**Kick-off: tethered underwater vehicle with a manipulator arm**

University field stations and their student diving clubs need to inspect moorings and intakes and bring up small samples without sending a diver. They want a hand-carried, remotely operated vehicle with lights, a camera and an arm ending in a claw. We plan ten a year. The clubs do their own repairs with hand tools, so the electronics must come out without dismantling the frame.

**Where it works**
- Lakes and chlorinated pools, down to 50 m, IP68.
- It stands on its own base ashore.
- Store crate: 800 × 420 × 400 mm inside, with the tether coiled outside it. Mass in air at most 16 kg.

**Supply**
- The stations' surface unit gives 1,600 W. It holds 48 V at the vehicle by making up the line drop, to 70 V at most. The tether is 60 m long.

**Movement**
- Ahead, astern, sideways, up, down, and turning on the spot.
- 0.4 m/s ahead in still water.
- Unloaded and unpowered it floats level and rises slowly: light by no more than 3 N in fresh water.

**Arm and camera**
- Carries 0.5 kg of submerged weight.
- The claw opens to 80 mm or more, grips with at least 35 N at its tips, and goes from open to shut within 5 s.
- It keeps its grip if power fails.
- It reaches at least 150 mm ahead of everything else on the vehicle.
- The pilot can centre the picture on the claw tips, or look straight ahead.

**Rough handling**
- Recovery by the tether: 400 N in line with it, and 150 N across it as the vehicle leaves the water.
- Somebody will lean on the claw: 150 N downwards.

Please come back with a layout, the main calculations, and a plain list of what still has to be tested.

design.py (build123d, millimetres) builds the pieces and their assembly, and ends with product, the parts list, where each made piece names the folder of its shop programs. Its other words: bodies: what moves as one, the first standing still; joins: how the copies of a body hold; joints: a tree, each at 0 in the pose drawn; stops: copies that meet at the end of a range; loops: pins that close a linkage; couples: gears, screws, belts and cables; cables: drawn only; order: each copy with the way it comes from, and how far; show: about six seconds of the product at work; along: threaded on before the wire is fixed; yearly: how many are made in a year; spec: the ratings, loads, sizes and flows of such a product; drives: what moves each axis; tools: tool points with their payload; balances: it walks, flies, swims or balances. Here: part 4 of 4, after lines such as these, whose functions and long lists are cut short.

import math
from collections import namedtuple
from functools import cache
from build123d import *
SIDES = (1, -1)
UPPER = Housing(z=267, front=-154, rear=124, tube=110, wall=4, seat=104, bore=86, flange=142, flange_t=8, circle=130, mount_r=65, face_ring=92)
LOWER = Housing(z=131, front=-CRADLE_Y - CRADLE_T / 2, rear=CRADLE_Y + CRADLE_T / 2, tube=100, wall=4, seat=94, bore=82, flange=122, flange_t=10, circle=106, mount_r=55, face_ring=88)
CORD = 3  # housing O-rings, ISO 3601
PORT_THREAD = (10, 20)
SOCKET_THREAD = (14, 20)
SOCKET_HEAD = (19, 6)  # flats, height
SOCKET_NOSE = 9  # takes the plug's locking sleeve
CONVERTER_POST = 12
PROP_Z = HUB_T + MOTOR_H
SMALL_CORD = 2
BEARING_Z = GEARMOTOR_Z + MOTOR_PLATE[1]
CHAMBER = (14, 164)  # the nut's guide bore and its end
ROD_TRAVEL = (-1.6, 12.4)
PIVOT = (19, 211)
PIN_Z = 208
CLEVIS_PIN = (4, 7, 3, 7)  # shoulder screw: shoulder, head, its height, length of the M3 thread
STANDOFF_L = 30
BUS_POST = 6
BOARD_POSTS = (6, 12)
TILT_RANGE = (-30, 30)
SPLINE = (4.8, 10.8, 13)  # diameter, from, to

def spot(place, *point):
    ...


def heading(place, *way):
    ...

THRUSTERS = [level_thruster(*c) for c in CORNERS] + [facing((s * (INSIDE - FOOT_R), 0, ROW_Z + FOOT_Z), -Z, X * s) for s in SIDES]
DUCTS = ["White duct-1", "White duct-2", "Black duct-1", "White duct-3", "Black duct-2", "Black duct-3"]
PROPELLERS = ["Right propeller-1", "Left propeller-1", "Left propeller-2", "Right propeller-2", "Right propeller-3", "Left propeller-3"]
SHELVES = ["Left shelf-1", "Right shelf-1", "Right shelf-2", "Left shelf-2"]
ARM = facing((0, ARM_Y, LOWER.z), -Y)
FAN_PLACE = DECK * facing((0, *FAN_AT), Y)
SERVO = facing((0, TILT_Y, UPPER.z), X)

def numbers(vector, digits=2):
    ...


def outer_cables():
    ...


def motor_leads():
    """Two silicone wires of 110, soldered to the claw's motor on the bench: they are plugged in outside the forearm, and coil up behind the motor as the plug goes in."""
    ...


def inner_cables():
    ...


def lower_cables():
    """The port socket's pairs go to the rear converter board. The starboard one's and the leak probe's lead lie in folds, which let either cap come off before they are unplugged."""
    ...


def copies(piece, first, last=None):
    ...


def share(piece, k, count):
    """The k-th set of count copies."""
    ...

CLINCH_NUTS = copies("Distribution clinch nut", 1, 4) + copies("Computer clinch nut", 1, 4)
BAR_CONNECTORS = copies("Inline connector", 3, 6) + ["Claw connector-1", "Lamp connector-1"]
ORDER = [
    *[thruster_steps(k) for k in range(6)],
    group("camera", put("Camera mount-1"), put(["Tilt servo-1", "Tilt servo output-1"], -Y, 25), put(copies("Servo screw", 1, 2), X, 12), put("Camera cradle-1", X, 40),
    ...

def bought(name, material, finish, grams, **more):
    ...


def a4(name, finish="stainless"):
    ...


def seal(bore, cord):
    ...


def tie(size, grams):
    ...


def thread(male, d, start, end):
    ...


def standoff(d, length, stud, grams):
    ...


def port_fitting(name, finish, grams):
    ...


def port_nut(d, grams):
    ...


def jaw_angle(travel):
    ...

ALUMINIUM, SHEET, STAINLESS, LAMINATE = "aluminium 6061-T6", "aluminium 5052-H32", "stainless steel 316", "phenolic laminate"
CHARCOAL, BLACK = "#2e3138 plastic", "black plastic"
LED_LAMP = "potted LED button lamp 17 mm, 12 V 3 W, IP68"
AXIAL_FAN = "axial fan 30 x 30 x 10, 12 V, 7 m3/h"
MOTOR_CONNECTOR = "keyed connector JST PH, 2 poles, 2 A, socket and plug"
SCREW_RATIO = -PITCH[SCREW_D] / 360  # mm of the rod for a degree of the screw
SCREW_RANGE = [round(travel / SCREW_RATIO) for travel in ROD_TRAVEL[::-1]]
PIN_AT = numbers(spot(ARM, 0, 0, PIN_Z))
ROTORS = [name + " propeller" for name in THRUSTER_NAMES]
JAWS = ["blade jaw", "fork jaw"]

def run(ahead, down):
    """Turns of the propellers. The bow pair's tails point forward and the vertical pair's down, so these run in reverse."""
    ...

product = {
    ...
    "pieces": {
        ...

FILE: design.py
        "Fan frame": bought(AXIAL_FAN, "pbt, glass-filled", BLACK, 5.2),

        "Fan rotor": bought(AXIAL_FAN, "pbt, glass-filled, on a steel ring magnet", "dark grey plastic", 3.6),
        "Motor socket": bought(MOTOR_CONNECTOR, "pa66", "white plastic", 0.15),
        "Motor plug": bought(MOTOR_CONNECTOR, "pa66", "white plastic", 0.15),
        "Speed controller": bought("reversible brushless speed controller, 12 V 30 A, sensorless", "FR4 in shrink sleeve", "blue plastic", 28),
        "Tether modem": bought("power-line Ethernet modem for one twisted pair, 12 V 2 W", "FR4 in shrink sleeve", BLACK, 30),
        "Inertial unit": bought("USB inertial measurement unit, 9 axes, 5 V", "ABS", "orange plastic", 6),
        "Leak probe": bought("self-adhesive leak sensing strip 5 x 180, with a lead of 250 and a keyed plug", "PET", "red plastic", 1.2),
        "Power converter": bought("quarter-brick DC-DC converter with base plate, 48 V (36 to 75) to 12 V, 50 A, 600 W, with current limit and thermal cut-out", "aluminium", "black anodised", 80),
        "Dome": bought("optical acrylic dome port 88 x 4, rim 106", "acrylic", "clear", 66),
        "Penetrator": port_fitting("potted cable penetrator M10 x 1.5 with face seal, for cables of 4 to 8", "black anodised", 9),
        "Depth sensor": port_fitting("depth and temperature sensor, 30 bar, I2C, M10 x 1.5 with face seal", "red anodised", 10),
        "Vent plug": port_fitting("vent and vacuum test plug M10 x 1.5 with face seal", "blue anodised", 7),
        "Penetrator nut": port_nut(PORT_THREAD[0], 1.2),
        "Link socket": bought("keyed underwater bulkhead socket M14 x 1.5 with face seal, 6 poles: 2 x 50 A and 4 x 15 A", "brass", "brass", 36,
                              threads=[thread(True, SOCKET_THREAD[0], (0, 0, 0), (0, 0, -SOCKET_THREAD[1])), thread(True, SOCKET_THREAD[0], (0, 0, SOCKET_HEAD[1]), (0, 0, SOCKET_HEAD[1] + SOCKET_NOSE))]),
        "Link socket nut": port_nut(SOCKET_THREAD[0], 1.7),
        "Link plug": bought("keyed underwater cable plug with locking sleeve, 6 poles: 2 x 50 A and 4 x 15 A", "rubber CR", "black rubber", 14,
                            threads=[thread(False, SOCKET_THREAD[0], (0, 0, 0), (0, 0, SOCKET_NOSE))]),
        "Lamp": bought(LED_LAMP, "aluminium", "black anodised", 14),
        "Lamp lens": bought(LED_LAMP, "PC", "#d9dc96 plastic", 0.5),
        "Inline connector": bought("keyed inline underwater connector, 3 poles, 20 A, mated pair", "rubber CR", "black rubber", 22),
        "Claw connector": bought("keyed inline underwater connector, 2 poles, 10 A, mated pair", "rubber CR", "black rubber", 18),
        "Lamp connector": bought("keyed inline underwater connector, 2 poles, 10 A, mated pair, with a moulded four-way splitter", "rubber CR", "black rubber", 18),
        "Jaw pad": bought("self-adhesive ribbed rubber strip 10 x 2, 28 long", "rubber NBR", "black rubber", 0.6),
        "Edge grommet": bought("rubber grommet strip for a 2 mm panel, 70 long", "rubber EPDM", "black rubber", 0.4),
        "Potting": bought("marine epoxy potting compound", "epoxy", BLACK, 0.6),
        "Rod seal": bought("hydraulic rod seal 6 x 12 x 4, polyurethane u-cup, 400 bar", "polyurethane rubber", "blue", 0.33),
        "Bearing inner ring": {"bought": "BEARING 608"},
        "Bearing outer ring": {"bought": "BEARING 608"},
        "Upper tube O-ring": seal(UPPER.seat - 5, CORD),
        "Lower tube O-ring": seal(LOWER.seat - 5, CORD),
        "Upper face O-ring": seal(UPPER.face_ring, CORD),
        "Lower face O-ring": seal(LOWER.face_ring, CORD),
        "Forearm O-ring": seal(22.5, SMALL_CORD),
        "Cross tie": tie("4.8 x 500", 3.3),
        "Float and lamp tie": tie("4.8 x 300, two end to end", 3.6),
        "Long tie": tie("4.8 x 550", 3.7),
        "Sill tie": tie("4.8 x 200", 1),
        "Bar tie": tie("2.5 x 160", 0.3),
        "Controller tie": tie("2.5 x 100", 0.3),
        "Forearm tie": tie("2.5 x 160", 0.3),
        "Tray standoff": standoff(3, STANDOFF_L, 6, 6.7),
        "Converter standoff": standoff(3, CONVERTER_POST, 8, 2.7),
        "Distribution standoff": standoff(3, BUS_POST, 5, 1.3),
        "Computer standoff": standoff(2.5, BOARD_POSTS[0], 4, 1.1),
        "Board standoff": standoff(2.5, BOARD_POSTS[1], 6, 2.2),
        "Spring washer": bought("A4 stainless spring washer M5", STAINLESS, "stainless", 0.4),
        "Frame washer": bought("A4 stainless washer 5.3 x 12 x 1", STAINLESS, "stainless", 0.7),
        "Arm washer": bought("A4 stainless washer 5.3 x 12 x 1", STAINLESS, "stainless", 0.7),
        "Saddle washer": a4("ISO7089 M5"),
        "Clevis bolt": bought("A4-70 shoulder screw 4 x 30, M3", STAINLESS, "stainless", 4.2, threads=[thread(True, 3, (0, 0, -1.5), (0, 0, -CLEVIS_PIN[3]))]),
        "End buffer": bought("rubber washer 6 x 12 x 2, 70 Shore A", "rubber NBR", "black rubber", 0.2),
        "Arm spacer": bought("aluminium round spacer M5 x 18, plain, outside 10", "aluminium", "aluminium", 2.7),
        "Distribution clinch nut": {"bought": "CLINCH M3"},
        "Computer clinch nut": {"bought": "CLINCH M2.5"},
        "Shelf insert": {"bought": "INSERT M5x10"},
        "Centre insert": {"bought": "INSERT M5x8"},
        "Block insert": {"bought": "INSERT M4x8"},
        "Foot insert": {"bought": "INSERT M3x6"},
        "Key dowel": a4("ISO2338 3x6"),
        "Bearing clip": a4("DIN6799 6"),
        "Clevis washer": a4("ISO7089 M3"),
        "Rod washer": a4("ISO7089 M3"),
        "Head dowel": a4("ISO2338 3x6"),
        # Screws in the frame and in the thrusters' feet have nylon locking patches; those in wet aluminium get insulating paste.
        "Frame screw": a4("ISO7380 M5x16"),
        "Stay screw, nylon patch": a4("ISO7380 M5x16"),
        "Stay foot screw, nylon patch": a4("ISO4762 M5x20"),
        "Clamp screw": a4("ISO7380 M5x25"),
        "Centre screw": a4("ISO7380 M5x12"),
        "Arm bolt": a4("ISO7380 M5x45"),
        "Plate foot screw": a4("ISO7380 M3x10", "blackened steel"),
        "Weight screw": a4("ISO4762 M5x20"),
        "Arm block screw": a4("ISO10642 M4x16"),
        "Saddle screw": a4("ISO4762 M5x20"),
        "Bracket screw": a4("ISO4762 M5x45"),
        "Cradle bolt": a4("ISO4762 M4x40"),
        "Flange screw": a4("ISO4762 M4x16"),
        "Head bolt": a4("ISO4762 M4x50", "blackened steel"),
        "Pivot bolt": a4("ISO4762 M4x50"),
        "Cap screw": a4("ISO4762 M3x12", "blackened steel"),
        "Converter screw": a4("ISO4762 M3x6"),
        "Foot screw": a4("ISO4762 M3x12"),
        "Plug screw, nylon patch": a4("ISO7380 M4x8"),
        "Root screw, nylon patch": a4("ISO7380 M4x12"),
        "Gearmotor screw, thread lock": a4("ISO4762 M3x10"),
        "Motor screw, nylon patch": a4("ISO4762 M3x8"),
        "Tray screw": a4("ISO4762 M3x6"),
        "Distribution screw": a4("ISO4762 M3x6"),
        "Rod screw, nylon patch": a4("ISO4762 M3x10"),
        "Board screw": a4("ISO4762 M2.5x6"),
        "Spline screw, thread lock": a4("ISO4762 M2x6"),
        "Hub set screw, thread lock": a4("ISO4026 M3x4"),
        "Motor plate screw, thread lock": a4("ISO4762 M2.5x4"),
        "Drive screw, nylon patch": a4("ISO7380 M3x6"),
        "Ring screw": a4("TAPPING 2.9x9.5"),
        "Nose screw": a4("TAPPING 2.9x13"),
        "Mount screw": a4("TAPPING 2.9x9.5"),
        "Fan screw": a4("TAPPING 2.9x16"),
        "Fan bracket screw": a4("TAPPING 2.2x6.5"),
        "Clevis side screw": a4("TAPPING 2.2x9.5"),
        "Servo screw": a4("TAPPING 2.2x9.5"),
        "Camera screw": a4("TAPPING 2.2x6.5"),
        "Propeller nut": a4("ISO7040 M6"),
        "Arm nut": a4("ISO7040 M5"),
        "Cradle nut": a4("ISO10511 M4"),
        "Head nut": a4("ISO10511 M4"),
        "Pivot nut": a4("ISO10511 M4"),
        "Clevis nut": a4("ISO10511 M3"),
    },
    "bodies": {
        "frame": ["Side plate-1"],
        **{rotor: [f"Thruster motor bell-{k + 1}", PROPELLERS[k], f"Propeller nut-{k + 1}"] for k, rotor in enumerate(ROTORS)},
        "camera": ["Tilt servo output-1", "Camera cradle-1", "Spline screw, thread lock-1", "Camera-1", *copies("Camera screw", 1, 4)],
        "claw screw": ["Claw gearmotor shaft-1", "Lead screw-1", "Hub set screw, thread lock-1", "Bearing inner ring-1", "Bearing clip-1"],
        "push rod": ["Drive nut-1", "Push rod-1", "End buffer-1", "End buffer-2", "Clevis-1", "Rod washer-1", "Rod screw, nylon patch-1", "Clevis bolt-1", "Clevis side screw-1", "Clevis washer-1", "Clevis nut-1"],
        "fan": ["Fan rotor-1"],
        "blade jaw": ["Blade jaw-1", "Jaw pad-1"],
        "fork jaw": ["Fork jaw-1", "Jaw pad-2"],
    },
    "joins": [
        # The inserts are knurled and melted in with an iron
        *[[insert, shelf, "press"] for k, shelf in enumerate(SHELVES) for insert in share("Shelf insert", k, 3)],
        *[[insert, duct_copy, "press"] for k, duct_copy in enumerate(DUCTS) for insert in share("Foot insert", k, 4)],
        *[[f"Centre insert-{k + 1}", DUCTS[4 + k], "press"] for k in range(2)],
        *[[insert, "Arm block-1", "press"] for insert in copies("Block insert", 1, 4)],
        *[[nut, "Tray-1", "press"] for nut in CLINCH_NUTS],
        *[[dowel, "Drive housing-1", "press"] for dowel in ("Head dowel-1", "Key dowel-1")],
        ["Bearing inner ring-1", "Lead screw-1", "press"],  # a k5 journal, drawn at its nominal size
        ["End buffer-1", "Drive nut-1", "glue"],
        ["End buffer-2", "Clevis-1", "glue"],
        ["Potting-1", "Forearm plug-1", "glue"],
        ["Motor socket-1", "Potting-1", "glue"],
        ["Heat sink-1", "Computer-1", "glue"],
        *[[f"Controller tie-{k}", other, "tie"] for k in range(1, 7) for other in (f"Speed controller-{k}", "Tray-1")],
        *[[module, "Tray-1", "glue"] for module in copies("Speed controller", 1, 6) + ["Tether modem-1", "Inertial unit-1"]],  # thermal and foam tapes
        ["Leak probe-1", "Upper tube-1", "glue"],  # probes and pads stick by their own backs
        ["Leak probe-2", "Lower tube-1", "glue"],
        ["Jaw pad-1", "Blade jaw-1", "glue"],
        ["Jaw pad-2", "Fork jaw-1", "glue"],
        *[[f"Power converter-{k}", f"Converter board-{k}", "solder"] for k in (1, 2)],
        *[[f"{strap}-{k}", f"Float shell-{k}", "tie"] for strap in ("Cross tie", "Long tie") for k in range(1, 5)],
        *[[f"Long tie-{k + 1}", shelf, "tie"] for k, shelf in enumerate(SHELVES)],
        *[[f"Float and lamp tie-{k}", other, "tie"] for k in (1, 2) for other in (f"Float shell-{k}", f"Lamp-{k}")],
        *[[f"Bar tie-{k}", other, "tie"] for k in (1, 2) for other in ("Cross bar-2", f"Lamp-{k + 2}")],
        *[[f"Bar tie-{k}", other, "tie"] for k, plug in enumerate(BAR_CONNECTORS, 3) for other in ("Cross bar-4", plug)],
        *[[f"Sill tie-{k}", other, "tie"] for k in (1, 2) for other in (f"Side plate-{k}", f"Inline connector-{k}")],
        ["Forearm tie-1", "Forearm-1", "tie"],
    ],
    "joints": [
        *[{"name": rotor, "type": "hinge", "on": "frame", "moves": rotor, "at": numbers(spot(place, 0, 0, PROP_Z), 3), "axis": numbers(heading(place, 0, 0, 1), 5)} for rotor, place in zip(ROTORS, THRUSTERS)],
        {"name": "fan", "type": "hinge", "on": "frame", "moves": "fan", "at": numbers(FAN_PLACE.position), "axis": [0, 1, 0]},
        {"name": "camera tilt", "type": "hinge", "on": "frame", "moves": "camera", "at": numbers(spot(SERVO, 0, 0, SPLINE[1])), "axis": [1, 0, 0], "range": list(TILT_RANGE)},
        {"name": "claw screw", "type": "hinge", "on": "frame", "moves": "claw screw", "at": numbers(spot(ARM, 0, 0, BEARING_Z)), "axis": [0, -1, 0], "range": SCREW_RANGE},
        {"name": "push rod", "type": "slide", "on": "frame", "moves": "push rod", "at": numbers(spot(ARM, 0, 0, CHAMBER[1])), "axis": [0, -1, 0], "range": list(ROD_TRAVEL)},
        *[{"name": jaw, "type": "hinge", "on": "frame", "moves": jaw, "at": numbers(spot(ARM, s * PIVOT[0], 0, PIVOT[1])), "axis": [0, 0, s], "range": [jaw_angle(t) for t in ROD_TRAVEL]}
          for jaw, s in zip(JAWS, SIDES)],
    ],
    "couples": [{"follows": "push rod", "drive": "claw screw", "ratio": SCREW_RATIO, "between": ["Drive nut-1", "Lead screw-1"]}],
    "loops": [{"between": [jaw, "push rod"], "type": "slot", "at": PIN_AT, "axis": [0, 0, 1], "along": numbers(heading(ARM, -s * PIVOT[0], 0, PIN_Z - PIVOT[1]).normalized(), 5)} for jaw, s in zip(JAWS, SIDES)],
    "stops": [{"joint": "push rod", "at": ROD_TRAVEL[0], "between": ["End buffer-2", "Claw head-1"]}, {"joint": "push rod", "at": ROD_TRAVEL[1], "between": ["End buffer-1", "Drive housing-1"]}],
    "drives": [
        # 4,200 rpm free; in water a thruster settles at about 2,300 rpm, 0.15 N m, 6 A and 17 N
        *[{"joint": rotor, "by": [f"Thruster motor base-{k + 1}", f"Thruster motor bell-{k + 1}"], "rated": 0.15, "peak": 0.3, "speed": 25200} for k, rotor in enumerate(ROTORS)],
        {"joint": "camera tilt", "by": ["Tilt servo-1", "Tilt servo output-1"], "rated": 0.06, "peak": 0.18, "speed": 60},
        {"joint": "claw screw", "by": ["Claw gearmotor-1", "Claw gearmotor shaft-1"], "rated": 0.25, "peak": 0.28, "speed": 1260},  # as the bridge limits it: 300 N on the rod, 42 N at the tips
    ],
    "tools": [{"on": "Claw head-1", "at": numbers(spot(ARM, 0, 0, PIVOT[1] + 40)), "payload_kg": 0.5}],
    "balances": True,  # it swims; ashore it stands on its skids
    # 48 V at the vehicle: from the isolated 1,600 W surface unit, through its stop button, its latching 23 A trip and its 25 A fuse, down 60 m of aramid-braided tether
    #   (2 x 2.5 mm2 and a twisted pair, 0.96 ohm) to the distribution board's terminal. The unit adds the tether's drop, 0.96 V for each ampere, up to 70 V,
    #   which the converters (36 to 75 V) bear when the load falls away.
    #   All thrusters at 6 A: 514 W and 10.7 A at the vehicle, 58 V and 625 W at the surface. All at their 13 A peak: 1,045 W and 21.8 A, 69 V and 1,500 W.
    #   The bare tether weighs 90 g a metre and displaces 44. From 2 m behind the clamp it carries a rigid foam float 36 x 56 on each metre, which lifts 48 g,
    #   so that it is neutral however much is paid out, and hangs on the vehicle with 0.9 N at most
    # 48 V, 2 x 6 A (11.5 A for a moment): from the distribution board, each through a slow 10 A fuse and a link cable, to a converter board.
    #   A link has ETFE cores of 2 x 1 mm2 for this, 2 x 4 mm2 for 12 V and 2 x 0.14 mm2 for the leak probe; it is potted in the upper cap and plugged into the lower.
    # 12 V, 2 x 30 A: from each converter through a 30 A fuse, XT60 plugs (30 A, 60 A for a moment) and its link to its own rail on the distribution board.
    #   A rail carries 18 A, 22.7 A with all of the controls, and 44 A for the half second in which its propellers reverse. It feeds three speed controllers,
    #   each through a fast 15 A fuse and an XT30 plug (15 A). Each controller reaches its motor through a penetrator, a black cable, an inline connector and the motor's three leads.
    # 12 V for the controls, 4.8 A at most: from both rails through ideal diodes, so that they stay on if either fails; to the modem (1 A fuse), the control board (5 A fuse)
    #   and the fan (0.5 A fuse), which runs whenever there is power: the upper housing's 18 W then keep its air 10 K and the tray about 20 K over the water.
    #   On the control board an H-bridge limited to 1 A drives the claw's gearmotor, through an inline connector and a keyed plug in the forearm, and a current monitor has it stopped at 0.9 A;
    #   a high-side switch behind a fast 1.5 A fuse drives the four lamps (1 A).
    # 5 V, 3 A: from the control board's converter to the computer (by the header), the tilt servo, and by USB to the camera and the inertial unit.
    # 3.3 V: from the control board's regulator to the pulse generator, the current monitor, the depth sensor (I2C) and the leak probes of both housings.
    # Signals: tether pair, modem, Ethernet, computer; pulses from the control board to the six controllers and the servo. Without a link they go to neutral.
    # Every cable of the upper rear cap but the tether ends in a plug, and the tether's bracket comes off with two screws, so that cap and tray can be drawn right out.
    "cables": outer_cables() + motor_leads() + inner_cables() + lower_cables(),
    "order": ORDER,
    "show": [
        {"light": True, "seconds": 0.3},
        {"move": {**run(2, 4), "camera tilt": -25, "claw screw": SCREW_RANGE[0]}, "seconds": 2.9},
        {"move": {**run(5, 5), "camera tilt": 28}, "seconds": 0.9},
        {"move": {**run(6, 7), "claw screw": SCREW_RANGE[1]}, "seconds": 3.2},
        {"move": {**run(4, 5), "camera tilt": 0}, "seconds": 0.6},
    ],
    "spec": {
        "grams": 13000,
        "volts": 48, "watts": 1600, "depth_m": 50, "ip": 68,  # watts of the surface unit; the vehicle draws 514, and 1,045 for a moment
        "work": [{"drive": "claw screw", "by": "motor", "out": "blade jaw", "travel": 38, "newtons": 2500, "rated": 250}],
        "loads": [{"on": "Claw head-1", "newtons": 150, "way": [0, 0, -1]},  # a hand on the claw
                  {"on": "Tether clamp-2", "newtons": 400, "way": [0, 1, 0]},  # three times the vehicle's weight on the tether, which it hangs in line with
                  {"on": "Tether clamp-1", "newtons": 150, "way": [0, 0, 1]},  # and its weight across the trumpet, as it leaves the water
                  *[{"on": duct_copy, "newtons": 23, "way": numbers(heading(place, 0, 0, -1), 3)} for duct_copy, place in zip(DUCTS, THRUSTERS)]],
    },
}
